Subject: Ring main switchboard for our 10 kV substations

We run a town network and are renewing its indoor substations. We need 100 identical ring main units a year. Each switches two ring cables and two transformers of up to 630 kVA, and meters the network voltage.

The ratings are 12 kV, 50 Hz, 630 A, 20 kA for 3 s and 50 kA peak, with 42 kV for a minute and 75 kV impulse, to IEC 62271-200. A neutral resistor holds a single earth fault to 1 kA. The rooms are damp and unheated. We want IP3X.

A unit may take 3.1 m of wall, 1.0 m of depth and 2.1 m of height. It is lifted in whole, at 1,200 kg at most. Staff stand in front; the corridor behind is locked, so hot gas from an internal fault should go that way.

Our people switch by hand, with no more than 250 N, for at least 1,000 operations. The speed of the contacts must not depend on the person. Nobody may reach a cable that is not earthed. If one transformer fuse blows, or our 220 V DC battery supply gives a trip signal, all three phases must open, even if someone is holding the handle.

It must take what we have: fuse-links with strikers, 292 mm between caps of 45 x 33 mm; single-core cables of 36 mm from a trench below, with two-hole M12 lugs at 40 mm pitch; and an earth strip with two M10 bolts at 30 mm pitch.

We are aiming at a works cost of 30,000 euros. You build switchboards from sheet metal with a small crew, and we won't pay for press tools for panels.

The designer's answer:

**What the room and the network ask**

There are five duties: metering, two rings and two fused transformer feeders. At 12 kV I aim for 125 mm of air round bare live metal. The worst mechanical case is the 50 kA peak, the worst thermal case 20 kA for 3 s. The hand has 250 N, and nothing may depend on its speed. At 100 units a year I need 500 switches. That pays for casting moulds, but not for panel press tools.

**Air sets the depth, the wall sets the length**

The poles stand one behind another at 210 mm. Two pitches, one 40 mm bar and 125 mm of air at each end need 420 + 40 + 250 = 710 mm. The room between front and rear wall is 716 mm. Mechanism and instruments take the 100 mm in front of it.

Each duty gets a shell 550 wide. A sixth shell for the meters would make the line-up 3,336 mm long, over the 3,100 allowed. So the meters get a 250 mm panel above cubicle A's cable door, and the five switch panels share the rest: one of 450 and four of 512.5. Their seams then miss those of the shells, and each switch sits behind its own panel, from 162.5 to 375 mm into its cubicle. Floors, decks, front walls and carriers therefore come in five versions. With laser-cut sheet that costs programs, not tools.

**Breaking the current in a resin housing**

An air-break switch would need gaps of about 125 mm and much longer blades. Vacuum bottles would still need a separate disconnector. I choose SF6 at 0.4 bar gauge, with twin blades 190 long that break at both ends. Open, each end stands about 37 mm from its contact. Turning 60° one way closes the switch, 60° the other way earths it.

A steel tank would need six bushings. Two halves of cast epoxy are housing and bushings in one, which serves the cost target. The gas lifts the lid with 0.04 MPa x 235 x 645 = 6.1 kN, or 0.6 kN on each of ten M8 bolts. A 1.3 mm thin spot at the rear is meant to burst first.

**The hand squeezes, the spring throws**

Blades tied to the handle would move as slowly as a timid operator, and a motor adds cost and needs a supply. Instead the hand turns a spindle through 120° and squeezes a toggle spring. Past dead centre the spring throws the crank, whose pin strikes a star wheel on the rotor. The handle's socket runs free for 65°, so the hand does not brake the throw.

The spring works between 1.3 and 2.2 kN and gives at most about 56 N m. With friction I estimate 67 N m, which is 210 N at the end of the 320 mm handle. Its 5.5 mm wire sees 8 x 2200 x 28.5 / (π x 5.5³) = 960 MPa, so it must be preset. Its guide is an oil dashpot that limits the contact speed.

**Closed, open, earthed, and only then the door**

A second spindle earths, using the same spring. A disc on the rotor locks whichever spindle must stay idle. A sprung latch stops the star wheel 1.6° past open; only the earthing spindle's pin swings it aside.

The earthing lever lifts a door bolt by 69 mm. The bolt passes through a keeper on the cable door and leaves it only in the last 2.5 mm, well past dead centre. At rest it also stands over the door's lock bar, so that the handle cannot lift its five hooks; four more hold the hinge side. With the door open, a leaf catch holds the bolt up, so the earth stays on. In D and E a link also swings three rods into jaws under the fuses, since a blown fuse would leave the cable side unearthed.

**One fuse opens three poles**

In D and E the drive crank is loose on its spindle and drawn along by a catch. Closing stretches an opening spring by 102 mm, from 14 to 210 N, which stores (14 + 210) / 2 x 0.102 = 11.4 J. A striker, the 220 V coil or a finger lever turns one bar, whose pawl trips the catch. The crank flies back wherever the handle is.

**Copper for heat and for blows**

Busbars are 40 x 7.94 copper: 630 / 318 = 2 A/mm². The peak pushes one span sideways with 2·10⁻⁷ x 50,000² / 0.21 x 0.5125 = 1,220 N. Lying flat, the bar bends with 37 MPa at mid-span. On edge it would see 186 MPa, too much for soft copper. Earth bar and straps are 30 x 7.94. Beside an 11 mm hole that leaves 151 mm²; a thickness of 4.76 would leave 90, enough for 1 kA but not for a double earth fault.

**Sheet without press tools**

Shells, doors and fascias are 1.9 mm steel, laser-cut, folded and powder-coated; decks are galvanised. Shells are riveted, which keeps welding to lugs, carriers and small fittings. Parts that carry the mechanism are 3 to 9.5 mm plate, laser-cut, with reamed or broached holes. Housings and rotor are pressure-gelled epoxy, which asks for draft and, on the lid, a parting line through the sheds. Fuse clips and jaws are beryllium copper strip. The rear wall has two flaps, slit out and held by one narrow bridge each, that bend open into the corridor.

Fuses, relays, meters, lamps, locks, breakers, heaters, spindle bushes, O-rings and fasteners are bought.

**Building it**

1. Fit blades and springs to the rotor, lay it in the lower housing, pin the drive shaft, bolt on the lid, evacuate, leak-test and fill.
2. Weld the small fittings to the sheets, coat them and rivet the shell.
3. Lower the switch onto its deck, fit the bars below it and build the mechanism on the front wall. The rear plate centres on the switch's spigot before the switch's bolts are tightened.
4. Fit fuses, cable door, the discs on the spindles and the earth strap.
5. Wrap the busbars, couple the cubicles and slide the bars in; slotted holes take up about 2 mm.
6. Close with end sheets, rear walls, front frame, panels and roofs; wire and test.

**Check against the brief**

- Duties: met. B and C switch the rings, A's three transformers meter the voltage, and D and E carry 630 / (√3 x 10) = 36 A through 63 A fuses.
- Length 3.1 m: met, 2,794 mm over the end screws.
- Depth 1.0 m: met, 890 mm from operating boss to rear rivets.
- Height 2.1 m: met, 1,897 mm over the lifting ears.
- Mass 1,200 kg: met by estimate, 1,060 kg; four ears take the slings.
- 42 and 75 kV: to be tested. Bare busbars would pass the earth bolts with 118 mm of air and the wall windows with only 90. So each bar wears a sleeve between its joints, wound 3 mm thick from silicone tape, which stays on for these tests and for the temperature rise. In A the rear pole's bare fuse bars hang 123 mm from the earth strap, just short of the 125 I aim for; the tests must prove that gap too.
- 630 A: to be tested for temperature rise.
- 20 kA for 3 s: missed when earthed onto a live cable. The earth bridge has 19.05 x 7.94 = 151 mm², and 20,000 / 151 = 132 A/mm² would add over 400 K without cooling, too much for the resin round it; it and the earth knives need at least 200 mm². The rest is to be tested. The busbars gain about 70 K. At the blades' peg holes only some 200 mm² is left, and 100 A/mm² would add about 200 K without cooling. Whether the resin hubs bear that must be worked out first.
- 50 kA peak, and closing onto it: to be tested.
- 1 kA earth fault: met on the main earth path. The strap carries 7 A/mm² beside its bolt holes; the 16 mm² braids of D and E carry 63 and warm by some 70 K in 3 s. A double earth fault brings at most 0.87 x 20 = 17.3 kA. At 125 A/mm² for 3 s earth bar and straps need 17,300 / 125 = 139 mm² clear of holes, and they have 19 x 7.94 = 151. The braids lie behind the fuses, where a transformer of 4% impedance, fed from its low-voltage side, gives at most 630 / (√3 x 10 x 0.04) = 910 A. The doors' 2.5 mm² leads only bond them and would not bear 1 kA for 3 s; those of the cable doors must be 16 mm² too, bolted to studs instead of pushed onto tabs. Their way over the floor, and a loop that bears the door's swing, must still be laid out.
- 250 N: to be tested. The estimate is 210 N at the handle's end, but 248 N for a hand 50 mm further in; if the test shows more, the arm must be longer.
- 1,000 operations and contact speed: to be tested. The throw relies on greased contacts.
- Access only when earthed: met by the interlocks described in normal use. A forced door handle may bend the lock bar's ledge, though the keeper still holds the door: to be tested.
- Three-pole trip: to be tested.
- Fuses, cables, lugs and earth strip: met. The clips stand 292 + 33 = 325 mm apart for 45 mm caps, the cleats take 36 mm, the pads have 13.5 mm holes at 40 mm and the earth bar 11 mm holes at 30 mm.
- Damp rooms: a 50 W heater in each cubicle, which needs 230 V AC from the station; to be tested.
- IP3X: missed at the trip levers' slots in D and E, which lead into the earthed mechanism room. Each slot needs a small lid that stands clear of its lever: the drag of a seal could stop the trip when the battery is low. Its hinge must still find room beside the flap's block. The operating sockets leave 6.5 mm round the spindles for the handle, so a disc on each spindle closes them from behind, with a gap of 1.5 mm.
- Internal fault: gas is led to the rear; I claim no arc class without a test.
- No panel press tools: met, the sheets are laser-cut and folded. 100 a year: not shown; crew hours, and mould time for 500 switches, must be worked out.
- 30,000 euros: not costed; parts and hours must be priced before release. The resin housing, the shared spring, hand drive and folded sheet serve it.

I accept none of three weaknesses. Coming off earth, only the dashpot keeps the blades from swinging on toward closed; a second latch, freed only by the switch spindle's pin, must stop the star wheel at open. A mirror image of the first would run into it, and into the stop arm in D and E, so its room must still be found. Gas pressure can be checked only at the filling valve, behind the riveted rear wall, since the front has no gauge; each switch needs a temperature-compensated one at the front, piped from its gas room. A tight outlet in the resin and the pipe's way to the front must still be worked out. And SF6 is a strong greenhouse gas that must be recovered at the end of life. Since 2026 the EU bars new SF6 switchgear up to 24 kV, with few exceptions. I must ask you whether one applies; if not, another gas, with its gaps and pressure, must be worked out.

The model that follows still lacks the second latch, the gauges, the wider earth bridges and knives, the cable doors' heavier earth leads and the lids of the slots. The first four protect your staff, so we can't release it without them, nor before the gas is settled. The lids must be in before delivery.

design.py (build123d, millimetres) builds the pieces and their assembly, and ends with product, the parts list, where each made piece names the folder of its shop programs. Its other words: bodies: what moves as one, the first standing still; joins: how the copies of a body hold; joints: a tree, each at 0 in the pose drawn; stops: copies that meet at the end of a range; loops: pins that close a linkage; followers: pushed along until they touch; springs: their two ends; order: each copy with the way it comes from, and how far; show: about six seconds of the product at work; stands: false if it is held, hung or bolted down; mounted: what a wall, door or bench holds; limbs: a latch, tab or flap that bends as part of its piece; yearly: how many are made in a year; spec: the ratings, loads, sizes and flows of such a product; drives: what moves each axis; tools: tool points with their payload; harnesses: wires and cables with their ends, holds and runs, cut to length; fills: oil, gas, sand, potting or vacuum in a vessel, not drawn. Part 1 of 6:

FILE: design.py
"""10 kV ring main unit: five air-insulated cubicles, each with a three-position SF6 load switch.

Cubicle A meters the voltage, B and C take the ring in and out, D and E feed transformers through fuses.
Sizes have x along the line-up, y backward from the front of the shells and z up. The whole is then given a quarter
turn (SITE, sited), so that its front looks toward +x and its left end toward -y."""

from collections import defaultdict
from functools import cache
from itertools import accumulate
from math import acos, asin, atan2, copysign, cos, degrees, dist, hypot, radians, sin, sqrt, tan

from build123d import *


LEFT, RIGHT, FRONT, BACK, DOWN, UP = (-1, 0, 0), (1, 0, 0), (0, -1, 0), (0, 1, 0), (0, 0, -1), (0, 0, 1)
TURNS = {LEFT: (0, -90, 0), RIGHT: (0, 90, 0), FRONT: (90, 0, 0), BACK: (-90, 0, 0), DOWN: (180, 0, 0), UP: (0, 0, 0)}
CUT = Mode.SUBTRACT
SITE = Rot(0, 0, 90)


def sited(vector):
    """A point or direction of the line-up, after its quarter turn."""
    x, y, z = vector
    return [0 - y, x, z]


def facing(way, x, y, z):
    """A place whose z axis points that way: where a screw's head or an instrument's face looks."""
    return Pos(x, y, z) * Rot(*TURNS[way])


def polar(radius, angle, about=(0, 0)):
    return about[0] + radius * cos(radians(angle)), about[1] + radius * sin(radians(angle))


def stepped(*steps, bore=0, lead=(0, 0)):
    """The profile of a shaft or sleeve from its steps (diameter, from, to); lead: the chamfers of its two ends."""
    (r0, z0), *middle, (r1, z1) = [(d / 2, z) for d, *ends in steps for z in ends]
    first = [(r0 - lead[0], z0), (r0, z0 + lead[0])] if lead[0] else [(r0, z0)]
    last = [(r1, z1 - lead[1]), (r1 - lead[1], z1)] if lead[1] else [(r1, z1)]
    return [(bore / 2, z0), *first, *middle, *last, (bore / 2, z1)]


# ---- Stock
T = 1.9  # 2 mm sheet
THIN, STRIP, MEDIUM, THICK, PLATE, HEAVY = 0.91, 1.52, 3.04, 4.76, 6.35, 9.53
PANE_T = 3
PITCHES = {3: 0.5, 4: 0.7, 5: 0.8, 6: 1, 8: 1.25, 10: 1.5, 12: 1.75}
TAP_DRILLS = {3: 2.5, 4: 3.3, 5: 4.2, 6: 5, 8: 6.8, 10: 8.5, 12: 10.2}
FINE, FINE_PITCH = 12, 1  # the thread of position sensor and trip coil
TIGHT = 0.02  # holes for pressed pins and bushes are reamed so much under size
SLIP = 0.2  # those that a pin slips into are cut so much over size
RIVET_HOLE, RIVET_RELIEF, SCREW_HOLE, SCREW_PILOT, BIG_HOLE, BIG_PILOT = 5.2, 11, 5.5, 3.8, 7, 5

# ---- Shell
BAYS = "ABCDE"
METERING, INCOMER, FUSED = "A", "B", "DE"
WIDTH, DEPTH, HEIGHT = 550, 820, 1850
LENGTH = WIDTH * len(BAYS)
BAY_X = {bay: k * WIDTH for k, bay in enumerate(BAYS)}
WALL_TOP, WALL_REAR = HEIGHT - T, DEPTH - T
LIP, LIP_HOLE, FOOT_LIP, TRAY_LIP = 20, 12, 50, 24
LIP_XS = (LIP_HOLE, WIDTH - LIP_HOLE)
FLOOR_Z, RAIL_Z, RAIL_TOP, WALL_Y = 70, 1215, 1264, 100
ANCHORS, ANCHOR_X, ANCHOR_HOLE = (62, 756), 30, 17  # M16
SPANNER_X, SPANNER_W, SPANNER_H = 26, 100, 42  # notches under the floor through which their nuts are reached
STAGGER = 18  # the right wall's rivets miss those of the next cubicle
COUPLINGS = [(110, 250), (790, 250), (140, 1150), (790, 1570)]  # y, z
END_BOSSES, FLOAT = [at for at in COUPLINGS if at[1] != 1150], 2.5  # what spans the cubicles lets each stand so far off its place
ROOF_SCREW_YS, REAR_RIVET_ZS = (220, 640), (150, 850, 1800)
BUS_WINDOW, WIRE_NOTCH = (140, 780, 1600, 1805), (72, 1302, 1812)
VENT_W, VENT_SLIT, VENT_BRIDGE, VENT_ZS = 440, 2, 0.8, ((880, 1280), (1520, 1780))
VENT_EAR, VENT_LAP = 40, 10
DECK_STEP = 802
LIFTED, EAR_YS, EAR_Z, EAR_W, EAR_HOLE = "AD", (165, 740), 1872, 50, 22
DUCT_Y, DUCT_W, DUCT_D, DUCT_WINDOW_ZS = 12, 60, 30, (130, 600)
END_DEPTH, END_FEET, END_SCREW = 18, (186, 625), (46, 1243)
SPACER_D = 19
PLINTH_DEPTH, PLINTH_Z, PLINTH_TOP, PLINTH_SCREW_Z = 13, 4, 54, 22
FOOT_W, FOOT_D, FOOT_WALL, FOOT_R, DRIVER_HOLE = 19.05, 15.875, 1.5, 2, 10

# ---- Doors and upper panels
DOOR_DEPTH, GAP, DOOR_GAP, SWING_ROOM = 25, 4, 5, 2.5
DOOR_Z, DOOR_TOP = 60, 1230
GRILLE_Z, GRILLE_SLOT, GRILLE_PITCH, GRILLE_COUNT = 1158, (14.5, 6), (17.5, 10), (7, 6)
HANDLE_X, HANDLE_Z, KEY_DROP = 57, 876, 72
EYE, HINGE_PIN, HINGE_HOLE, PIVOT_Y = 6.5, 6, 6.3, 16  # the hinge lug's eye, and its pin before the frame
PIVOT_X, DOOR_PIVOT_X = GAP + T + EYE, WIDTH - DOOR_GAP - T - EYE
KEEPER_TOP, KEEPER_W, KEEPER_PLAY, DOOR_LIFT = 1196, 50, 1, 17  # the door is hung by lowering it so far
METER_W, INCOMER_W = 250, 450
FEEDER_W = (LENGTH - METER_W - INCOMER_W) / 4
SEAMS = list(accumulate((METER_W, INCOMER_W, *[FEEDER_W] * 4), initial=0))
PANELS = list(zip(SEAMS, SEAMS[1:]))
PANEL_X = dict(zip(BAYS, SEAMS[1:]))
FACE_Y = -T - DOOR_DEPTH
FASCIA_Z, FASCIA_TOP, UPPER_Z, UPPER_TOP, HEADER_Z = 1265, 1643, 1646, 1801, 1804
HINGE_ROD, ROD_HOLE = UPPER_TOP - UPPER_Z + 1, 6.1  # an instrument door turns on one rod through both lugs
MULLION, WINDOW_ZS = 12, ((1305, 1632), (1665, 1788))
FRAME_SCREW_ZS, HEADER_SCREWS, HEADER_SCREW_Y = (1290, 1825), (0.27, 0.73), 25
HOOK_W, HOOK_SLIDE = 12, 4
HOOKS = [(x, z) for x in (50, 350) for z in (FASCIA_Z, FASCIA_TOP - T)]
FASCIA_SCREW = (24, 1292)
BOSS_D, BOSS_H, BOSS_BORE = 52, 40, 30
BOSS_THREAD, BOSS_PITCH, BOSS_SPIGOT, BOSS_RELIEF, FLAP_PIN, FLAP_HOLE, DRAFT, RIB_R = 40, 1.5, 10, 4, 3, 3.2, 1, 0.5
BOSS = stepped((BOSS_THREAD, -BOSS_SPIGOT, -BOSS_RELIEF), (37.7, -BOSS_RELIEF, -1.5), (BOSS_THREAD, -1.5, 0), (BOSS_D, 0, BOSS_H - 2),
               (BOSS_D - 6, BOSS_H - 2, BOSS_H), bore=BOSS_BORE, lead=(1, 0))
FLAP_X, FLAP_W, FLAP_TOP, FLAP_T, FLAP_PIVOT = 155, 84, 1630, 8, 1272
FLAP_PIN_L, FLAP_SWING = 85, 177.3  # open, it hangs down with its grip on the cable door
BLOCK_W, BLOCK_H, BLOCK_SCREW, BLOCK_PEG = 76, 35, (0, 24), (28, 24)
BLOCK_WINDOW, BLOCK_RECESS, RECESS_DEPTH, RECESS_R = (-34, -6, 3, 23), (8, 30, 6, 12), 3, 2.5
GRIP_X, GRIP_Z, GRIP_CORE, MAGNET_X = -12, 1613, 22, 24
LEGEND_WINDOW, EDGE_SLOT, EDGE_SLOT_ZS = (-8, 8, -19, -11), (-14.2, -11.8), (1295, 1495)
MIMIC_W, LENS_D, RIM, TEST_KEY, KEY_W, KEY_H = 8, 14, 3, (-15, -22), 22, 45
# Fittings of a fascia: x on the narrow one, x on the wide ones, z
FITTINGS = {"Label holder": (83, 83, 1596), "Green pilot": (240, 246, 1598), "Lamp tag": (271, 290, 1598),
            "Red pilot": (293, 317, 1598), "Counter": (326, 351, 1600), "Legend strip": (327, 353, 1525),
            "Relay case": (393, 444, 1550), "Test switch case": (385, 434, 1410),
            "Voltage indicator": (392, 440, 1302), "Vent": (307, 334, 1441),
            "Earth tab": (253, 304, 1490)}
# Flush instruments: width and height of the bezel, how far it stands out, the cut-out, the depth behind the face
CASES = {"Ammeter": (48, 48, 8, 45, 45, 44), "Voltmeter": (48, 96, 12, 45, 92, 55),
         "Heater controller": (48, 96, 7, 45, 92, 55), "Fault indicator": (30, 54, 6, 26, 48, 40),
         "Counter": (26, 29, 2, 22, 25, 30), "Relay case": (86, 144, 4, 80, 136, 75),
         "Test switch case": (64, 108, 4, 58, 100, 55), "Voltage indicator": (67, 44, 2, 62, 38, 21)}
INDICATOR_ARCH, INDICATOR_LEDS = 8, [(20, 2 - 7 * k) for k in range(3)]
INDICATOR_WALL, BOARD_W, BOARD_H, BOARD_T, BOARD_SEAT, BOARD_PLUG = 1.6, 58, 34, 1.6, 8, (0, 11.5)
# Panes, tags and strips, left blank: width, height, thickness
PLATES = {"Pane": (140, 62, PANE_T), "Rating plate": (56, 134, THIN), "Mimic bar": (MIMIC_W, FLAP_TOP - FLAP_PIVOT, FLAP_T),
          "Lamp tag": (16, 16, PANE_T), "Legend strip": (28, 82, 1.5)}
METERS = [(92, 1726), (151, 1726), (92, 1588), (151, 1588)]
CONTROLLER, FAULT_INDICATOR, METER_LOCK, RATING_PLATE = (209, 1726), (209, 1601), (30, 1599), (207, 1350)
CAMS = {"Knob cam": (34, 18, 8), "Lock cam": (METER_LOCK[0] - 5, 13, 5)}  # reach, width, square
METER_RIVET_XS = (30, 200)
AMMETER, KNOB = (104, 1757), (94, 1689)
LAMPS = [(162 + 49 * k, 1748) for k in range(5)]
BUTTONS = [(154 + 44 * k, KNOB[1]) for k in range(5)]
LAMP_COLOURS, BUTTON_COLOURS = ("White", "Red", "Yellow", "Yellow", "Red"), ("Black", "Grey", "Green", "Orange", "Blue")
DEVICE_HOLE, PILOT_HOLE, STROKE = 22.5, 16.2, 3  # 22 mm hole
DIN_X, DIN_Z, DIN_LENGTH, DIN_FIXING, BREAKER_X, HEATING_X, STRIP_X = 385, 1730, 235, 107.5, 305, 342, 423

# ---- Mechanism: x and z from the switch's axis, angles anticlockwise from the front
SOCKET = (80, 1388)  # the switch spindle on its fascia
CENTRES, SLANT, THROW, STEP = 90, 60, 120, 60
SWITCH_AT, EARTH_AT = polar(CENTRES, SLANT + 180), polar(CENTRES, SLANT)
AXIS_X, AXIS_Z = SOCKET[0] - SWITCH_AT[0], SOCKET[1] - SWITCH_AT[1]
POLE_X = {bay: PANEL_X[bay] + AXIS_X - BAY_X[bay] for bay in BAYS}
PLATE_OUTLINE = [(-112, -182), (70, -182), (142, -100), (142, 110), (92, 110), (92, 172), (-112, 172)]
POSTS, POST_D, POST_THREAD, POST_TAP = [(-95, 150), (127, 95), (-35, -166)], 15, 8, 14
# y of the rear face of each layer
FRONT_PLATE_Y, STAR_Y, CRANK_Y, DISC_Y, FLAG_Y, LEVER_Y, BOLT_Y, LINK_Y = 32, 92.5, 82, 74, 37, 25, 18.5, 13
SPRING_Y, TOGGLE_Y, REAR_PLATE_FACE, FRONT_PLATE_FACE = 50, CRANK_Y - PLATE, WALL_Y - PLATE, FRONT_PLATE_Y - PLATE
SPINDLE_HEX, JOURNAL, HANDLE_HEX, SHAFT_HEX, BUSH_D, BUSH_FLANGE = 22.225, 20, 17, 19, 23, 1.5
POST_L, SPINDLE_BODY = REAR_PLATE_FACE - FRONT_PLATE_Y, (FRONT_PLATE_Y + BUSH_FLANGE + 0.1, REAR_PLATE_FACE - BUSH_FLANGE - 0.1)
POST_SPIGOT, POST_COLLAR = 12, (17.462, 10, 12)
POST = stepped((POST_THREAD, -18, -8), (6.2, -8, -5.5), (POST_SPIGOT, -5.5, 0), (POST_D, 0, POST_COLLAR[1]), POST_COLLAR,
               (POST_D, POST_COLLAR[2], POST_L), lead=(1, 0.5))
SPINDLES = {"Switch spindle": (FACE_Y - BOSS_H + 3, FACE_Y - 12), "Earthing spindle": (FACE_Y + 3, LEVER_Y)}  # tip, neck
GUARD_D, GUARD_L, GUARD_GAP = 38, DOOR_DEPTH, 1.5  # discs on the spindles close the sockets behind the handle
STAR_HUB, HUB_R, STAR_L, STAR_HEX, CRANK_HEX = 28, 0.762, STAR_Y - DISC_Y, SHAFT_HEX + 0.1, SPINDLE_HEX + 0.2
STUB_D, STUB_L, STUB_R, STUB_PLAY, OVERRUN = 10, 6.4, 32, 0.7, 1.2  # the rotor stops so far past closed and earthed
DRIVE_R, TOGGLE_R, TOGGLE_ANGLE, STOP_R, PIN, LOBE_W = 57, 40, 70, 58, 12, 21
STOP_PINS = [polar(CENTRES + STOP_R, SLANT + angle) for angle in (180, 0)]
STOP_ARM, STOP_BESIDE = STOP_R + 2, degrees(asin((LOBE_W + PIN + 0.2) / 2 / STOP_R))
FINGER_L, FINGER_TAPER, FINGER_PLAY = 66, 9, 0.5
FINGER_ROOT = (CENTRES - DRIVE_R) * sin(radians(STEP / 2 + FINGER_TAPER)) - PIN / 2 - FINGER_PLAY
FINGER_TIP = FINGER_ROOT - FINGER_L * sin(radians(FINGER_TAPER))
LOCK_R, TOGGLE_DISC_R, ROOT_R = 65, 35, 0.6
NOTCH_R, TOOTH_R, TOOTH_ANGLE, HEEL_R, HEEL_ANGLE = 38.5, 42, 117, 47, 104.5  # the toggle crank's notch, from the line of centres
SWITCH_PIN = polar(TOGGLE_R, SLANT + TOGGLE_ANGLE, SWITCH_AT)
EARTH_PIN = polar(TOGGLE_R, SLANT + 180 - TOGGLE_ANGLE, EARTH_AT)
SPRING_SPAN, ROD_SEAT, TUBE_SEAT, SPRING_EYE = dist(SWITCH_PIN, EARTH_PIN), 23, 23, 12
# 1300 to 2200 N (960 MPa, preset): it holds a spindle on its stop with 51 N m, seats the blades with 29, and takes 210 N on the handle
MAIN_SPRING = {"wire": 5.5, "outer": 34, "active_coils": 11.5, "free_length": 147.5, "fitted_length": SPRING_SPAN - ROD_SEAT - TUBE_SEAT}
EYE_D, EYE_END, SEAT_T, GUIDE_D, TUBE_END, ROD_END, ROD_THREAD = 24, -11, 4, 10, 94, 100, 8
CAGE_HOLE, CAGE_Z = 5, 14
# The spring's guide is an oil dashpot. At 145 bar it holds the contacts to 3.7 m/s: they are home 11 ms into a fault of 50 kA peak
POT_BORE, POT_FLOOR, PISTON_Z, PISTON_L, ORIFICE, ORIFICE_Z, OIL_WAY = 15, 22, 84, 22, 1, 81, 3
POT_SEAL_D, POT_SEAL_L, POT_BUSH_L, POT_LIP, POT_MOUTH = 18, 6, 8, 1.5, 14
POT_SEAL_Z = TUBE_END - POT_LIP - POT_BUSH_L - POT_SEAL_L
SPRING_ROD = stepped((EYE_D, EYE_END, ROD_SEAT - SEAT_T), (MAIN_SPRING["outer"], ROD_SEAT - SEAT_T, ROD_SEAT),
                     (GUIDE_D, ROD_SEAT, PISTON_Z), (6.2, PISTON_Z, PISTON_Z + 3), (ROD_THREAD, PISTON_Z + 3, ROD_END), lead=(3, 1))
SPRING_TUBE = stepped((EYE_D, EYE_END, TUBE_SEAT - SEAT_T), (MAIN_SPRING["outer"], TUBE_SEAT - SEAT_T, TUBE_SEAT),
                      (MAIN_SPRING["outer"] - 2 * MAIN_SPRING["wire"] + 0.08, TUBE_SEAT, TUBE_SEAT + 6), (22, TUBE_SEAT + 6, TUBE_END), lead=(3, 0))
PIN_SEAT = TOGGLE_Y - PLATE - SPRING_Y - SPRING_EYE / 2 - 0.1
PIN_GROOVE = PIN_SEAT + SPRING_EYE + 0.2
CRANK_PIN = stepped((PIN, 1 - PLATE, 0), (17.462, 0, PIN_SEAT), (PIN - 0.06, PIN_SEAT, PIN_GROOVE), (9, PIN_GROOVE, PIN_GROOVE + 1.15),
                    (PIN - 0.06, PIN_GROOVE + 1.15, PIN_GROOVE + 3.5), lead=(0, 0.6))  # DIN 6799 9
FLAG_R, FLAG_W, SIGHT_ANGLE = 126, 28, -36
SIGHT, SENSOR = polar(FLAG_R, SIGHT_ANGLE), polar(FLAG_R, 73)
LEVER_R, LEVER_HEX = 40, HANDLE_HEX - 0.03
SHOULDER_D, SHOULDER_THREAD, SHOULDER_TAIL, SHOULDER_HEAD = 9.97, 8, 13, 7  # ISO 7379
LEVER_PIN = polar(LEVER_R, -THROW / 2, EARTH_AT)
BOLT_TRAVEL = 2 * LEVER_R * sin(radians(THROW / 2))
BOLT_X, BOLT_W, GUIDE_Z, BOLT_TIP = 25, 32, -75, KEEPER_TOP + 2.5 - BOLT_TRAVEL

# ---- Open latch: it stops the rotor at open, until the earthing spindle's pin swings it aside
SPUR_ROOT, SPUR_R, SPUR_FACE, SPUR_BACK = 30, 47, -37.5, -26  # the star wheel's spur
LATCH_AT, LATCH_Y, LATCH_NOSE_R, LATCH_PLAY, LATCH_LIFT, LATCH_SWING = POSTS[1], REAR_PLATE_FACE - 0.15, 40.5, 1.6, 3, 6
LATCH_CAM, LATCH_EYE = (-65, -50, -35), (31, -100)  # angles about the earthing spindle; the spring's eye: radius, angle

# ---- Cable door's lock: the handle lifts a bar with five hooks, unless the door bolt stands on its arm
CRANK_R, CRANK_TAB, CRANK_TIP, BARREL_D, YOKE_W = 22, 8, -20, 22, 9
LOCK_LIFT = 2 * CRANK_R * sin(radians(45))
LOCK_X, LOCK_Y, LOCK_W, LOCK_PLAY, LOCK_FOOT = 13, -16.8, 45, 0.3, 12  # the hooks' plane, the web's front face and its edge
LOCK_Z, LOCK_TOP, LOCK_ARM_H, LOCK_LEDGE, LOCK_ENTRY = 110, BOLT_TIP - 0.7, 50, 24, (10, 24)  # it goes in so far right of its place, and lower
LOCK_HOOK_ZS, HINGE_HOOK_ZS, NECK_H, HOOK_GRIP = range(130, 1091, 240), range(270, 1021, 250), 14, 15
LOCK_BARS = {"Long lock bar": "ABC", "Short lock bar": FUSED}

# ---- Bolt catch, which keeps the earth on while the cable door is open
CATCH_T, CATCH_H, CATCH_R, CATCH_LIFT = 1.21, 14, 5, 0.3
CATCH_Y, CATCH_ARM, CATCH_NOSE, CATCH_ROOT, CATCH_NOTCH = 38, 103, 15, 36, 8
CATCH_KINK, CATCH_SWING, CATCH_PRELOAD = 6, 7, 9
CATCH_FINGER, CATCH_LUG, CATCH_FOOT, CATCH_SCREW = (83, 95), (3, 9), 24, (24, -14)  # from the kink
CATCH_AT = Pos(BOLT_X + CATCH_ARM, CATCH_Y, RAIL_Z + T) * Rot(0, 0, -CATCH_KINK)

# ---- Fuse trip and trip coil
TRIP_AT, TRIP_D, TRIP_FLATS, TRIP_END, TRIP_SWING, PAWL_Y = (-95, -166), 15.875, 11, 724, 6, 75
TRIP_BAR = stepped((10, FRONT_PLATE_FACE - 2, FRONT_PLATE_Y + 0.3), (TRIP_D, FRONT_PLATE_Y + 0.3, TRIP_END), lead=(1, 0))
PAWL_EYE, PAWL_HOLE, BOW_R, BOW_W = (31, 128), 2.2, 88, 12  # the eye: radius, angle. The bow lies round the switch spindle
TAIL_R, TAIL_UNDER = POSTS[2][0] - TRIP_AT[0], -23
LEG_SPRING = {"wire": 1.8, "radius": 10, "turns": 5, "pitch": 2.3, "knee": 3.6, "hook": 9, "preload": 80}
CATCH_SPRING = {"wire": 1.1, "radius": 7.4, "turns": 3, "pitch": 1.2, "knee": 2.2, "hook": 5, "preload": 60}
# A fused switch's drive crank is loose on its spindle, and drawn along by a catch in the toggle crank's notch
LOOSE_JOURNAL, LOOSE_PLAY, ARM_HEX = 22, 0.15, 20
LOOSE_Y, STOP_ARM_Y = CRANK_Y + LOOSE_PLAY, CRANK_Y + 2 * LOOSE_PLAY + HEAVY
PIVOT, PIVOT_D, PIVOT_SEAT, PIVOT_BODY, PIVOT_HEAD = polar(STOP_ARM, SLANT + 180 - STOP_BESIDE), 10, 9, 12.5, 15.875  # from the spindle
TOE, TOE_R, NOSE_PLAY, CATCH_RANGE = polar(26, 263, PIVOT), 3, 0.4, [-6, 9]
CATCH_EYE, CRANK_EYE, CATCH_HOLE = (16, 103), (16, 27), 1.5  # for the catch's spring: radius and angle from the pivot
RAMP_TILT, RAMP_GAP = -21, 0.6  # the trip pawl's face over the toe of the closed switch
RAMP_AT = Pos(Vector(SWITCH_AT) - Vector(TRIP_AT) + Vector(TOE).rotate(Axis.Z, -THROW)) * Rot(0, 0, RAMP_TILT) * Pos(0, TOE_R)
OPENING_AT, OPENING_Y, ANCHOR_EDGE, ANCHOR_BACK, ANCHOR_EYE = (-149, -212), 51, 7, 10, 6.5
OPENING_LINE = Vector(SWITCH_AT) + Vector(PIVOT) - Vector(OPENING_AT)
OPENING_HOOKS = (0.7, 5.3)  # its hooks' wire lies so far beyond the anchor and the catch pin's axis
OPENING_ANGLE, OPENING_L = degrees(atan2(OPENING_LINE.Y, OPENING_LINE.X)), OPENING_LINE.length + sum(OPENING_HOOKS)
# Closing stretches it by 102, from 14 to 210 N. It holds 11.5 J, and 10.5 of them before the blades touch
OPENING_SPRING = {"wire": 2.5, "outer": 22, "active_coils": 28, "free_length": OPENING_L - 7.5, "fitted_length": OPENING_L}
HOOK_Z = LOOSE_Y - PLATE - OPENING_Y
CATCH_PIN = stepped((PIVOT_SEAT + 0.02, -6, 0), (PIVOT_D - 0.06, 0, PLATE + 0.4), (PIVOT_BODY, PLATE + 0.4, PLATE + 7),
                    (PIVOT_HEAD, PLATE + 7, HOOK_Z - 1.5), (8, HOOK_Z - 1.5, HOOK_Z + 1.5), (PIVOT_HEAD, HOOK_Z + 1.5, HOOK_Z + 4), lead=(0.5, 0))
AUX_ANGLE, AUX_ROLLER, AUX_PRESS, AUX_SCREW, AUX_PEG, AUX_H, AUX_THREAD = 70, 6, 2, (20, -9), (20, 9), 16, 4  # from the auxiliary switch's roller
AUX_AT = Rot(0, 0, AUX_ANGLE) * Pos(FLAG_R + FLAG_W / 2 + AUX_ROLLER - AUX_PRESS, 0) * Rot(180, 0, 0)  # on the front plate
HAND_TRIP_X, HAND_TRIP_Y, HAND_TRIP_Z, HAND_TRIP_H, HAND_TRIP_TIP = 98.5, 36, -24, 14, FACE_Y - FLAP_T - 8  # x and z from the trip bar
COIL_AT, TAB_W, TAB_R, COIL_NUT = (POSTS[2][0], PAWL_Y - THICK / 2, -200), 36, 8, 4
COIL_D, COIL_L, COIL_BORE, COIL_SEAT, COIL_FLATS, COIL_GRIP, COIL_OUTLET = 38.1, 46, 33, 34, 32, 8, (6, -26)  # the outlet: diameter, z
CORE_D, CORE_FLANGE, CORE_END, PUSH_ROD, COIL_STROKE = 18, 3.5, -13.5, 6, 6.3
BOBBIN_L, BOBBIN_CHEEK, WINDING_BORE, WINDING_D, WELL_D, WELL_Z = 30, 1.5, 20.3, 32.4, 18.5, -44
COIL_CASE = stepped((COIL_D, -COIL_L, 0), lead=(1, 0))
COIL_ROOM = stepped((WELL_D, WELL_Z, -CORE_FLANGE - BOBBIN_L), (COIL_BORE, -CORE_FLANGE - BOBBIN_L, -CORE_FLANGE), (COIL_SEAT, -CORE_FLANGE, 0))
COIL_CORE = stepped((CORE_D, CORE_END, -CORE_FLANGE), (COIL_SEAT + 0.06, -CORE_FLANGE, 0), (10.5, 0, 1.6), (FINE, 1.6, PLATE + COIL_NUT),
                    bore=PUSH_ROD + 0.3, lead=(0.5, 0.8))
BOBBIN = stepped((COIL_BORE - 0.2, 0, BOBBIN_CHEEK), (WINDING_BORE, BOBBIN_CHEEK, BOBBIN_L - BOBBIN_CHEEK),
                 (COIL_BORE - 0.2, BOBBIN_L - BOBBIN_CHEEK, BOBBIN_L), bore=CORE_D + 0.1)
PLUNGER = stepped((CORE_D - 0.1, WELL_Z, CORE_END - COIL_STROKE),
                  (PUSH_ROD, CORE_END - COIL_STROKE, TRIP_AT[1] + TAIL_UNDER - 0.5 - COIL_AT[2]), lead=(0, 0.5))
# 62 ohms on 220 V DC: 3.5 A for 50 ms lifts the plunger with 145 N. That is 8.7 N m on the pawl (5 at 154 V) against 4.4 of friction and spring
WINDING, TRIP_AMPS, TRIP_DUTY = {"turns": 2100, "wire": 0.25}, 3.5, 0.01  # one pulse in 5 s at most

# ---- Operating handle
TANG_D, TANG_FLATS, TANG_L, FREE_RUN = 22, 13, 8.1, 65
KEY_L, KEY_HEX, KEY_DEPTH, KEY_PILOT, KEY_PILOT_DEPTH = 85, HANDLE_HEX + 0.2, 20, 17.5, 25
HANDLE_SOCKET = stepped((10.8, -11.5, -TANG_L - 1.15), (9, -TANG_L - 1.15, -TANG_L), (TANG_D, -TANG_L, 0), (25, 0, KEY_L),
                        lead=(0.5, 1))  # DIN 6799 9
ARM_L, ARM_W, ARM_T, ARM_HOLE, PEG, PEG_HOLE, PEG_D = 320, 30, 7.94, 17, (120, 1680), 8, 10
HANDLE_PEG = stepped((PEG_HOLE - 0.3, -T, 0), (PEG_D, 0, 12), (16, 12, 15), lead=(0, 1))

# ---- Load switch: x and z from its axis
POLE_PITCH, MIDDLE_POLE = 210, 460
POLES = [MIDDLE_POLE + k * POLE_PITCH for k in (-1, 0, 1)]
BETWEEN_POLES = [MIDDLE_POLE + k * POLE_PITCH / 2 for k in (-1, 1)]
TANK_R, TANK_WALL, TANK_Y, TANK_END, RIB_T, RIB_H = 118, 10, 124, 770, 8, 20
SPLIT, FLANGE_T, LID_T, FLANGE_W, FLANGE_Y, FLANGE_END, FLANGE_THREAD = 40, 14, 19, 282, 103, 795, 8
FLANGE_BOLTS = [(x, 135 + 156 * k) for x in (-130, 130) for k in range(5)]
MOUNT_BOLTS = [(x, y) for x in (-131, 131) for y in (213, 681)]
LID_PEGS, LID_PEG_D, LID_PEG_L = [(130, 369), (-130, 525)], 10, 8
EYE_BOLTS = [(-x, y) for x, y in LID_PEGS]  # the switch is lifted by two, screwed into its clamp frame
GROOVE_W, GROOVE_DEPTH, GASKET = 6, 3.2, 4
SHAFT_D, SLEEVE_D, SLEEVE_END, SEAL_YS, CROSS_PIN_Y, SADDLE_Y, SADDLE_D = 25, 44.45, 142, (112, 126), 160, 742, 32
SPIGOT_D, SPIGOT_Y, SHAFT_END_D = 32, 94.5, 22
ROD_D, UPPER_END, LOWER_END, CONTACT_R, CONTACT_ROOT = 28.575, 228, -215, 70, 104
EARTH_X, EARTH_D, EARTH_TOP, VALVE_AT = -85, 19.05, 97, (-34, 76)
VALVE_D, VALVE_L, VALVE_BORE, VALVE_PAD = 22, 21, 6, 38
VALVE_BODY, VALVE_Y = stepped((VALVE_D, 0, 4), (VALVE_D - 3, 4, 7), (VALVE_D, 7, VALVE_L), bore=VALVE_BORE), TANK_END - TANK_WALL
BURST_AT, BURST_D, BURST_T = (62, -18), 58, 1.3  # a thin spot in the rear end: it bursts near 3.4 bar, the lid's flange and the walls near 14
KNIFE_T, KNIFE_LEAD, KNIFE_BEVEL, KNIFE_SEAT = 7.94, 1.5, 30, 21
# A ferrite magnet beside each upper knife drives the arc off the contact faces and through cold gas: x, y from the pole, z
ARC_MAGNET, ARC_MAGNET_AT, MAGNET_COVER = (30, 10, 20), (31, 20, 72), 3
EARTH_TIP, EARTH_ROOT, BRIDGE_Z, BRIDGE_R, EARTH_NECK = 32, 65, 72, 10, 18  # the blades stop 6 short of the resin
# Cast-in rods have a groove against pulling and a knurl against turning. Threads: size, depth
UPPER_TERMINAL = stepped((ROD_D, CONTACT_R, 150), (ROD_D - 4, 150, 160), (ROD_D, 160, UPPER_END), lead=(0, 1))
EARTH_TERMINAL = stepped((EARTH_D, EARTH_TIP, BRIDGE_Z), (EARTH_NECK - 0.1, BRIDGE_Z, 84), (EARTH_NECK - 2, 84, 89), (EARTH_NECK - 0.1, 89, EARTH_TOP))
UPPER_THREAD, LOWER_THREAD, EARTH_THREAD, KNURL = (10, 26), (10, 20), (8, 13), (20, 45)  # the knurl: from the threaded end
SECTOR_T, SECTOR_BACK, SECTOR_MILLED, SECTOR_ANGLES = 10, CONTACT_ROOT + 7, 99, (-106, STEP - 74)
FORGE_DRAFT, FORGED_END = 5, LOWER_END - 4
SLEEVE = stepped((SPIGOT_D, SPIGOT_Y, FLANGE_Y), (SLEEVE_D, FLANGE_Y, 117), (SLEEVE_D - 3, 117, 122), (SLEEVE_D, 122, SLEEVE_END),
                 bore=SHAFT_D, lead=(1.5, 0))
SLEEVE_LEAD, SEAL_GROOVE = 1, (SHAFT_D + 5, 4)  # O-ring 25 x 3
CROSS_PIN, CLIP_SEAT, ROTOR_BORE = 8, DISC_Y - MEDIUM, CROSS_PIN_Y + 19
DRIVE_SHAFT = stepped((15, CLIP_SEAT - 3.2, CLIP_SEAT - 1.4), (12, CLIP_SEAT - 1.4, CLIP_SEAT), (21.5, CLIP_SEAT, STAR_Y),
                      (SHAFT_D - 0.05, STAR_Y, SLEEVE_END - 6), (SHAFT_END_D - 0.05, SLEEVE_END - 1, CROSS_PIN_Y + 16),
                      lead=(0.5, 1.5))  # DIN 6799 12
BLADE_L, BLADE_W, BLADE_SEAT, BLADE_R, HUB_D, HUB_L, PIP_D, PIP_L = 190, 30, 12, 6, 56, 68, 6, 1.5
BLADE_GAP, BLADE_WEB = 7.9, 6.3
BLADE_SECTION = [(s * u, v) for s in (1, -1) for u, v in [(BLADE_SEAT / 2, 0), (BLADE_W / 2, KNIFE_LEAD), (BLADE_W / 2, THICK)][::s]]
# 45 N on each contact, with a film of PFPE contact grease: 8 to 11 N m to slide, 15 on the ramps. A fault pinches with 1 kN,
# which bows the blades onto the hub's web and leaves 270 N on a contact
CONTACT_SPRING = {"wire": 1.6, "outer": 10, "active_coils": 6, "free_length": 24, "fitted_length": 19}
DECK_Z = AXIS_Z + SPLIT - FLANGE_T - PLATE

# ---- Bars and cable room: x from the poles' line
BAR_W, BAR_T, BAR_R, BAR_X = 40, 7.94, 10, 30  # 40 x 8
WRAP_T, WRAP_ENDS = 3, (30, 32)  # a busbar's sleeve, and how far it stays off the two poles
EARTH_W, EARTH_T, EARTH_BAR_Y, RISER_Y = 30, 7.94, 775, 813  # 30 x 8: 151 mm2 beside a hole, for a double earth fault
EARTH_PAD_X, EARTH_PAD_H, EARTH_PAD_HOLES = 60, 85, (15, 45)  # bar end 30
SCREEN_XS, SCREEN_THREAD, NUT_PILOT = (-25, 15, 55), 8, 12.5
INSULATOR_Z, INSULATOR_H, PAD_END, PAD_HOLES = 670, 130, 540, (20, 60)  # bar end 40
CARRIER_X, CARRIER_H, CARRIER_YS, CARRIER_FOOT = BAR_X + BAR_T + INSULATOR_H, 90, (135, 750), 38
CARRIER_LIP, CARRIER_LIP_YS = 40, (205, 715)
WEB_X = {bay: POLE_X[bay] + (CARRIER_X + THICK / 2) * (-1 if bay == METERING else 1) for bay in BAYS}
FUSE_TOP, FUSE_BODY, CAP_D, CAP_L = 1195, 292, 45, 33  # HV fuse 292
CLIP_W, CLIP_VEE, CLIP_THROAT, CLIP_PRELOAD, CLIP_ROOM = 26, 20, 15, 4.5, 3
CLIP_ZS, CLIP_THREAD, JAW_THREAD, JAW_PRELOAD = (FUSE_TOP - CAP_L / 2, FUSE_TOP - FUSE_BODY - 1.5 * CAP_L), 8, 6, 0.7
JAW_SEAT, JAW_FOOT, JAW_SCREW = 23, 20, 13  # the rod lies so far over the jaw's back, the bar so far from its middle, the screw so far under it
EARTHER_X, EARTHER_Z, EARTHER_D, EARTHER_SWING, EARTHER_Y, EARTH_ROD_D, EARTH_ROD_L = 210, 815, 25.4, 90, 13.5, 12.7, 162
EARTHER_END, EARTHER_FLAT, EARTHER_STOP, EARTH_ROD_THREAD = CARRIER_YS[1] + 12, 9, 4, 12
EARTH_ROD = stepped((EARTH_ROD_THREAD, -10, EARTHER_D / 2 - 3), (9.6, EARTHER_D / 2 - 3, EARTHER_D / 2),
                    (EARTH_ROD_D, EARTHER_D / 2, EARTH_ROD_L), lead=(1.2, 2))
EARTHER_R = BOLT_TRAVEL / 2 / sin(radians(EARTHER_SWING / 2))
EARTHER_PIN = polar(EARTHER_R, -EARTHER_SWING / 2, (EARTHER_X, EARTHER_Z - AXIS_Z))
EARTHER_PIN_YS = [CARRIER_YS[0] + s * (THICK / 2 + 2.2) for s in (-1, 1)]
CABLE_X, CABLE_D, SEAL_HOLE, UPSTAND_X, CLEAT_Z, CT_Z = 15, 36, 50, 75, 135, 225
RING_FOOT = UPSTAND_X - CABLE_X
GLAND_SCREWS = [(x, y) for x in (-40, 45) for y in (180, 738)]
VT_RAIL_X, VT_RAIL_W, VT_RAIL_H, VT_RAIL_WALL, VT_RAIL_R, VT_SCREW, VT_SCREW_Y = 105, 38.1, 25.4, 3, 4, 6, 57
VT_RAIL_YS = (POLES[0] - 75, POLES[2] + 75)
VT_Z = FLOOR_Z + VT_RAIL_H
BRAID_THREAD = (8, 18)
HEATER_X, HEATER_Y, HEATER_CUTOUT = {bay: 130 if bay == METERING else 400 for bay in BAYS}, 200, (40, 60)

# ---- Post insulators and instrument transformers
STUD_D, STUD_TIP, STUD_TOP, ARRESTER_END, TAP_END, INSULATOR_THREAD = 19, -12, 26, -18, -23, (10, 22)
KEY_PEGS, KEY_PEG_D, KEY_HEAD_R, KEY_CHEEK = [(0, -21), (0, 21)], 10, 30, 6
# From the tap on: the gas arrester between tap and stud, the earthed stud, the ceramic rod and the live cap
CAPACITOR = stepped((4, TAP_END, ARRESTER_END), (8, ARRESTER_END, STUD_TIP), (FINE, STUD_TIP, 3), (STUD_D, 3, 18), (15, 18, 22), (STUD_D, 22, STUD_TOP),
                    (12, STUD_TOP, 40), (22, 40, 104), (16, 104, 110), (22, 110, INSULATOR_H))
VT_STRIP, VT_BUILD, VT_WINDOW, VT_CORNER, VT_CORE_Z = 60, 25, (100, 40), 3, 57
VT_L, VT_W, VT_TOP, VT_FOOT, VT_H, VT_ROD_D, VT_THREAD = 174, 136, 142, 14, 240, 19.05, (10, 24)
VT_BLOCK_W, VT_BLOCK_H, VT_BLOCK_Z = 96, 40, 80
# Round the core's upper leg: from and to how far off it, and how long
VT_COILS = {"Coil former": (0.2, 2, 90), "Secondary winding": (2, 7.5, 84), "Coil barrier": (7.5, 9.5, 84), "Primary winding": (9.5, 27.5, 60)}
VT_COIL_Z = VT_CORE_Z + (VT_WINDOW[1] + VT_BUILD) / 2
VT_ROD_Z = VT_COIL_Z + VT_BUILD / 2 + VT_COILS["Primary winding"][1]
PRIMARY_TERMINAL = stepped((VT_ROD_D, VT_ROD_Z, 180), (VT_ROD_D - 4, 180, 188), (VT_ROD_D, 188, VT_H), lead=(2, 1))
# 10 kV to 100 V between phases, 30 VA. The core runs at 0.9 T, so that it bears 1.9 times the voltage in an earth fault
VT_WINDINGS = {"Primary winding": {"turns": 20000, "wire": 0.16, "volts": 5770, "amps": 0.006},
               "Secondary winding": {"turns": 200, "wire": 1.25, "volts": 57.7, "amps": 0.52}}
CT_D, CT_BORE, CT_H, CT_CORE, CT_WRAP = 106, 50, 56, (90, 68, 36), 3  # the core: outside, bore, height
CT_OUTLET, CT_EAR_T, CT_WEB, CT_BLOCK, CT_TAIL_X = 4, 10, 14, (40, RING_FOOT, -22, -8, -20, 20), 53
CLEAT_FOOT, CT_PHASES = RING_FOOT - CT_EAR_T, {"Ring": (1, 2, 3), "Feeder": (1, 3)}
# 600 to 1 A on the ring's cables, 75 to 1 A on the transformers'. The cores give 85 and 10.6 V; ten times the rating needs 41 and 4.5
CT_WINDINGS = {"Ring winding": {"turns": 600, "wire": 0.67, "amps": 1}, "Feeder winding": {"turns": 75, "wire": 1.5, "amps": 1}}

# ---- Secondary wiring
RISER_X, ENTRY_Y, GROMMET_Y, GROMMET_HOLE, TIE_HOLE, TIE_SPAN = 530, 32, 50, 22, 5, 12
BUS_Z, LOOM_Z, LOOP_SAG, TAIL_Z, TROUGH_Z, HEATER_TIE_Z = 1824, 1718, 36, 1660, 1240, 1675
WAYS, WAY_PITCH, STRIP_H, BRIDGE_SHAFT = 12, 5.1, 38, 2.5
TAB_T, TAB_RISE, BRACKET_TIE = 0.76, 6, (26, 32)
CABLE_DOOR_TAB, METER_TIE, DOOR_TIE = (495, 250), (185, 1470), 62  # the last: from its door's right seam
# Rows of terminals, in the unit's own coordinates: the middle, the way of the row, the way out, how many and their pitch
LAMP_TERMINALS, PILOT_TERMINALS = [((0, -8, -31), RIGHT, FRONT, 2, 6)], [((0, 0, -32), BACK, DOWN, 2, 6)]
BREAKER_TERMINALS = [((0, 44 * out[1], 25), RIGHT, out, 2, 18) for out in (BACK, FRONT)]
TERMINALS = {
    "Ammeter": [((22.3, 0, -38), BACK, RIGHT, 2, 12)],
    "Voltmeter": [((0, 0, -55), BACK, DOWN, 2, 10)],
    "Heater controller": [((0, 0, -55), BACK, DOWN, 3, 10)],
    "Fault indicator": [((0, 0, -40), BACK, DOWN, 3, WAY_PITCH)],
    "Counter": [((0, 0, -30), BACK, DOWN, 2, 7.6)],
    "Relay case": [((-39.8, y, -62), FRONT, LEFT, WAYS, WAY_PITCH) for y in (-32, 32)],
    "Test switch case": [((-28.8, 25, -45), FRONT, LEFT, 2, 10)],
    "Green pilot": PILOT_TERMINALS, "Red pilot": PILOT_TERMINALS,
    "White lamp": LAMP_TERMINALS, "Red lamp": LAMP_TERMINALS, "Yellow lamp": LAMP_TERMINALS,
    "Button body": [((0, 8, -35), RIGHT, BACK, 2, 6)],
    "Control breaker": BREAKER_TERMINALS, "Heating breaker": BREAKER_TERMINALS,
    "Terminal strip": [((s * WAYS * WAY_PITCH / 2, 22 * out[1], 16), RIGHT, out, WAYS, WAY_PITCH) for out in (BACK, FRONT) for s in (1, -1)],
    "Secondary block": [((VT_L / 2 + 9, VT_BLOCK_W / 2, VT_BLOCK_Z), UP, BACK, 3, 12)],
    **{f"{kind} block": [((RING_FOOT - 6, POLES[0] + CT_BLOCK[2], 0), UP, FRONT, 4, 9)] for kind in CT_PHASES},
    "Heater": [((0, -35, 14), RIGHT, FRONT, 2, 10)],
}


def wall_rivets(side):
    """y and z of the rivets in the left (-1) or right (1) wall, by the piece that they hold."""
    shift = STAGGER if side > 0 else 0
    return {"floor": [(y + shift, FLOOR_Z - 14) for y in (120, 660)],
            "deck": [(y + shift, DECK_Z - 14) for y in (200, 740)],
            "front wall": [(28 + shift, RAIL_Z + 14), *((WALL_Y + T - 14, z + shift) for z in (1400, 1740))]}


def ties(bay):
    """Where a cubicle's sheets have two holes for a cable tie: the middle, the way of the bundle and the way that the sheet faces."""
    x, side = POLE_X[bay], -1 if bay == METERING else 1
    wall = {"low": (RISER_X, 1295, UP), "middle": (RISER_X, 1590, UP), "high": (RISER_X, 1690, UP), "top": (RISER_X, 1755, UP),
            "sensor tie": (x + 90, 1650, RIGHT), "heater tie": (RISER_X - 60, HEATER_TIE_Z, RIGHT),
            "trough left": (x + 140, TROUGH_Z, RIGHT), "trough right": (470, TROUGH_Z, RIGHT),
            "bus left": (70, BUS_Z, RIGHT), "bus in": (BREAKER_X - 50, BUS_Z, RIGHT), "bus out": (BREAKER_X + 50, BUS_Z, RIGHT),
            "bus right": (490, BUS_Z, RIGHT)}
    if bay == METERING:
        wall |= {"trough left": (315, TROUGH_Z, RIGHT), "meter tie": (205, 1310, UP), "heater tie": (400, 1662, RIGHT),
                 "bus out": (HEATING_X + 35, BUS_Z, RIGHT)}
    floor = {f"floor {k}": ((x - 140 if bay == METERING else x + EARTH_X, y - 130, FLOOR_Z), BACK, UP) for k, y in enumerate(POLES, 1)}
    places = {"Front wall": {key: ((u, WALL_Y, z), along, FRONT) for key, (u, z, along) in wall.items()},
              "Floor": floor | {"floor front": ((450, 60, FLOOR_Z), RIGHT, UP)},
              "Duct": {f"duct {k}": ((WIDTH - DUCT_D - T / 2, GROMMET_Y, 230 * k), UP, RIGHT) for k in range(1, 6)},
              "Carrier": {f"carrier {k}": ((x + side * (CARRIER_X + THICK), y - 65, INSULATOR_Z - 28), BACK, (side, 0, 0))
                          for k, y in enumerate(POLES, 1)},
              "Gland plate": {"upstand": ((x + UPSTAND_X, POLES[0] - 72, (CLEAT_Z + CT_Z) / 2 - 3), BACK, LEFT)}}
    return {piece: {key: Plane(*place) for key, place in listed.items()} for piece, listed in places.items()}


def on_wall(side, spots):
    return [facing(RIGHT, WIDTH, y, z) if side > 0 else facing(LEFT, 0, y, z) for y, z in spots]


def on_face(x, z, out=0):
    return facing(FRONT, x, FACE_Y - out, z)


def layer(at, y, angle=0):
    """The place of a flat piece of the mechanism, with its rear face at y."""
    return facing(FRONT, at[0], y, at[1]) * Rot(0, 0, angle)


def fitting(name, width):
    narrow, wide, z = FITTINGS[name]
    return narrow if width == INCOMER_W else wide, z


REAR_RIVETS = [facing(BACK, x, DEPTH, z) for x in LIP_XS for z in REAR_RIVET_ZS]
ROOF_SCREWS = [Pos(x, y, HEIGHT) for x in LIP_XS for y in ROOF_SCREW_YS]
PLINTH_SCREWS = [facing(FRONT, x, -FOOT_WALL, PLINTH_SCREW_Z) for x in LIP_XS]
DIN_RIVETS = [facing(FRONT, DIN_X + x, WALL_Y - 1, DIN_Z) for x in (-DIN_FIXING, DIN_FIXING)]
FRAME_SCREWS = [facing(FRONT, x, -T, z) for x in (*(x + LIP_HOLE for x in BAY_X.values()), LENGTH - LIP_HOLE) for z in FRAME_SCREW_ZS]


def header_screws(x0, x1):
    return [Pos(x, HEADER_SCREW_Y, HEIGHT + T) for x in (x0 + (x1 - x0) * share for share in HEADER_SCREWS)]


# ---- Features, used inside a BuildPart

def front(y):
    """The sketch plane at y, seen from the front. It extrudes toward the viewer."""
    return Plane.XZ.offset(-y)


def block(x0, x1, y0, y1, z0, z1, mode=Mode.ADD):
    with Locations(((x0 + x1) / 2, (y0 + y1) / 2, (z0 + z1) / 2)):
        Box(abs(x1 - x0), abs(y1 - y0), abs(z1 - z0), mode=mode)


def pad(plane, u0, u1, v0, v1, radius, amount, mode=Mode.ADD, draft=0):
    """A rectangle with round corners, extruded."""
    with BuildSketch(plane) as outline:
        with Locations(((u0 + u1) / 2, (v0 + v1) / 2)):
            RectangleRounded(u1 - u0, v1 - v0, radius)
    extrude(outline.sketch, abs(amount), dir=plane.z_dir * copysign(1, amount), taper=draft, mode=mode)


def prism(plane, corners, amount, radius=0, mode=Mode.ADD):
    with BuildSketch(plane) as outline:
        Polygon(*corners, align=None)
        if radius:
            fillet(outline.vertices(), radius)
    extrude(outline.sketch, amount, dir=plane.z_dir, mode=mode)


def discs(plane, spots, diameter, amount, mode=Mode.ADD):
    with BuildSketch(plane) as outline:
        with Locations(*spots):
            Circle(diameter / 2)
    extrude(outline.sketch, amount, dir=plane.z_dir, mode=mode)


def hexagon(plane, flats, amount, turn=0, mode=Mode.ADD, corner=0):
    with BuildSketch(plane) as outline:
        RegularPolygon(flats / 2, 6, major_radius=False, rotation=turn)
        if corner:
            fillet(outline.vertices(), corner)
    extrude(outline.sketch, amount, dir=plane.z_dir, mode=mode)


def six_flats(plane, flats, amount):
    """A hexagon milled on a turned piece."""
    with BuildSketch(plane) as waste:
        Circle(flats)
        RegularPolygon(flats / 2, 6, major_radius=False, mode=CUT)
    extrude(waste.sketch, amount, dir=plane.z_dir, mode=CUT)


def turned(profile, axis=Axis.Z, at=(0, 0, 0), mode=Mode.ADD):
    """A profile of (radius, length along the axis), revolved about z or y."""
    with BuildSketch(Plane(at, x_dir=RIGHT, z_dir=FRONT if axis == Axis.Z else UP)) as half:
        Polygon(*profile, align=None)
    revolve(half.sketch, Axis(at, axis.direction), mode=mode)

def holes(places, diameter, reach=8):
    """Holes along each place's z axis, so far to both sides of it."""
    with Locations(*places):
        Cylinder(diameter / 2, 2 * reach, mode=CUT)


def slots(places, diameter, play, reach=8):
    """Holes that are drawn out by that play to each side, along each place's x axis."""
    with BuildSketch(*(Plane(at).offset(-reach) for at in places)) as outline:
        SlotCenterToCenter(2 * play, diameter)
    extrude(outline.sketch, 2 * reach, dir=Plane(places[0]).z_dir, mode=CUT)


def tapped(plane, size, depth):
    """A blind thread in the middle of that face, drilled two pitches deeper."""
    discs(plane, [(0, 0)], size, -depth, CUT)
    discs(plane, [(0, 0)], TAP_DRILLS[size], -depth - 2 * PITCHES[size], CUT)


def tie_holes(piece, bay=FUSED[0], datum=Pos()):
    holes([datum.inverse() * tie.location * Pos(0, s * TIE_SPAN / 2) for tie in ties(bay)[piece].values() for s in (-1, 1)], TIE_HOLE)


def terminal_mouths(name):
    for *place, count, pitch in TERMINALS[name]:
        discs(Plane(*place), [(pitch * (k - (count - 1) / 2), 0) for k in range(count)], min(pitch - 1, 7), -5, CUT)


def two_flats(across, z0, z1):
    """Two flats, square to x, on a piece that is turned about z."""
    for s in (-1, 1):
        block(s * across / 2, s * 2 * across, -2 * across, 2 * across, z0, z1, CUT)


def bent(plane, line, thickness, amount, radius=None):
    """A strip bent along its middle line. The inside radius is one thickness, unless it is given or follows a corner's place."""
    radii = [p[2] if len(p) > 2 else radius or thickness for p in line]
    line = [Vector(p[:2]) for p in line]
    ways = [(b - a).normalized() for a, b in zip(line, line[1:])]
    lefts = [Vector(-w.Y, w.X) for w in (ways[0], *ways, ways[-1])]
    mitres = [(a + b) * (thickness / 2 / (1 + a.dot(b))) for a, b in zip(lefts, lefts[1:])]
    sides = {s: [p + m * s for p, m in zip(line, mitres)] for s in (1, -1)}
    with BuildSketch(plane) as section:
        Polygon(*sides[-1], *sides[1][::-1], align=None)
        for k in range(1, len(line) - 1):
            for s in sides:
                inside = ways[k - 1].cross(ways[k]).Z * s > 0
                fillet(section.vertices().sort_by_distance(sides[s][k])[0], radii[k] + thickness * (not inside))
    extrude(section.sketch, amount, dir=plane.z_dir)


def tray(plane, way, u0, u1, v0, v1, closed=False, t=T, **flanges):
    """A sheet with its outer face on the plane and flanges toward that way (1 or -1), bent at a radius of t.

    A flange (left, right, low, high) is its outside height, or (height, from, to). Closed corners leave a hairline.
    """
    bend = 2 * t
    a0, a1 = u0 + bend * ("left" in flanges), u1 - bend * ("right" in flanges)
    b0, b1 = v0 + bend * ("low" in flanges), v1 - bend * ("high" in flanges)
    prism(plane, [(a0, b0), (a1, b0), (a1, b1), (a0, b1)], way * t)
    edges = {"left": (u0, plane.x_dir), "right": (u1, -plane.x_dir), "low": (v0, plane.y_dir), "high": (v1, -plane.y_dir)}
    for side, size in flanges.items():
        (edge, inward), upright = edges[side], side in ("left", "right")
        height, start, end = size if isinstance(size, tuple) else (size, b0, b1) if upright else (size, a0, a1)
        middle = (edge, (start + end) / 2) if upright else ((start + end) / 2, edge)
        across = Plane(plane.from_local_coords(middle), x_dir=inward, z_dir=inward.cross(plane.z_dir * way))
        with BuildSketch(across) as corner:
            with Locations((bend, bend)):
                Circle(bend)
                Circle(t, mode=CUT)
            Rectangle(bend, bend, align=Align.MIN, mode=Mode.INTERSECT)
        extrude(corner.sketch, (end - start) / 2, both=True)
        length = end - start + 2 * (t - 0.2) * closed
        prism(across.offset(-length / 2), [(0, bend), (t, bend), (t, height), (0, height)], length)


# ---- Shell: the origin is the cubicle's front left corner on the floor

def rivet_holes(piece):
    """In both side flanges: holes for its rivets, and room for the heads of the next cubicle's."""
    for whose, diameter in ((1, RIVET_HOLE), (-1, RIVET_RELIEF - 2)):
        holes([at for side in (-1, 1) for at in on_wall(side, wall_rivets(whose * side)[piece])], diameter)


def make_side_wall(side):
    """Its front lip takes the cable door's hooks. The earth bar comes in through the left one; a lone cubicle is slung by the bus windows."""
    x = WIDTH if side > 0 else 0
    outside, notch_y = Plane.YZ.offset(x), WIRE_NOTCH[0]
    with BuildPart() as wall:
        tray(outside, -side, 0, WALL_REAR, 0, WALL_TOP, left=LIP, right=LIP, high=LIP, low=FOOT_LIP)
        pad(outside, *BUS_WINDOW, 30, -side * T, CUT)
        pad(outside, -10, notch_y, *WIRE_NOTCH[1:], 5, -side * LIP, CUT)
        pad(outside, EARTH_BAR_Y - 17, EARTH_BAR_Y + 17, FLOOR_Z - 1, FLOOR_Z + (EARTH_T if side > 0 else EARTH_PAD_H) + 1, 1, -side * T, CUT)
        for z in LOCK_HOOK_ZS if side < 0 else ():
            pad(front(T), LOCK_X - 2.8, LOCK_X + 2.4, z - 1, z + NECK_H + LOCK_LIFT + 1.5, 1, T, CUT)
        for z in HINGE_HOOK_ZS if side > 0 else ():
            pad(front(T), x - 2 * LIP, x - DOOR_GAP + 1, z - 1, z + NECK_H + DOOR_LIFT + 1.5, 1, T, CUT)
        for y in EAR_YS if side > 0 else ():
            block(x - LIP, x, y - EAR_W / 2 - 1, y + EAR_W / 2 + 1, WALL_TOP - 3 * T, WALL_TOP, CUT)
        holes(on_wall(side, sum(wall_rivets(side).values(), [])), RIVET_HOLE)
        holes(on_wall(side, sum(wall_rivets(-side).values(), [])), RIVET_RELIEF)
        holes(on_wall(side, COUPLINGS), 9)
        holes(on_wall(side, [END_SCREW]), SCREW_PILOT)
        holes([Pos(x - side * ANCHOR_X, y, 0) for y in ANCHORS], ANCHOR_HOLE)
        holes(REAR_RIVETS, RIVET_HOLE)
        holes(ROOF_SCREWS, BIG_PILOT)
        holes([facing(FRONT, x - side * LIP_HOLE, 0, z) for z in (PLINTH_SCREW_Z, *FRAME_SCREW_ZS)], SCREW_PILOT)
    return wall.part
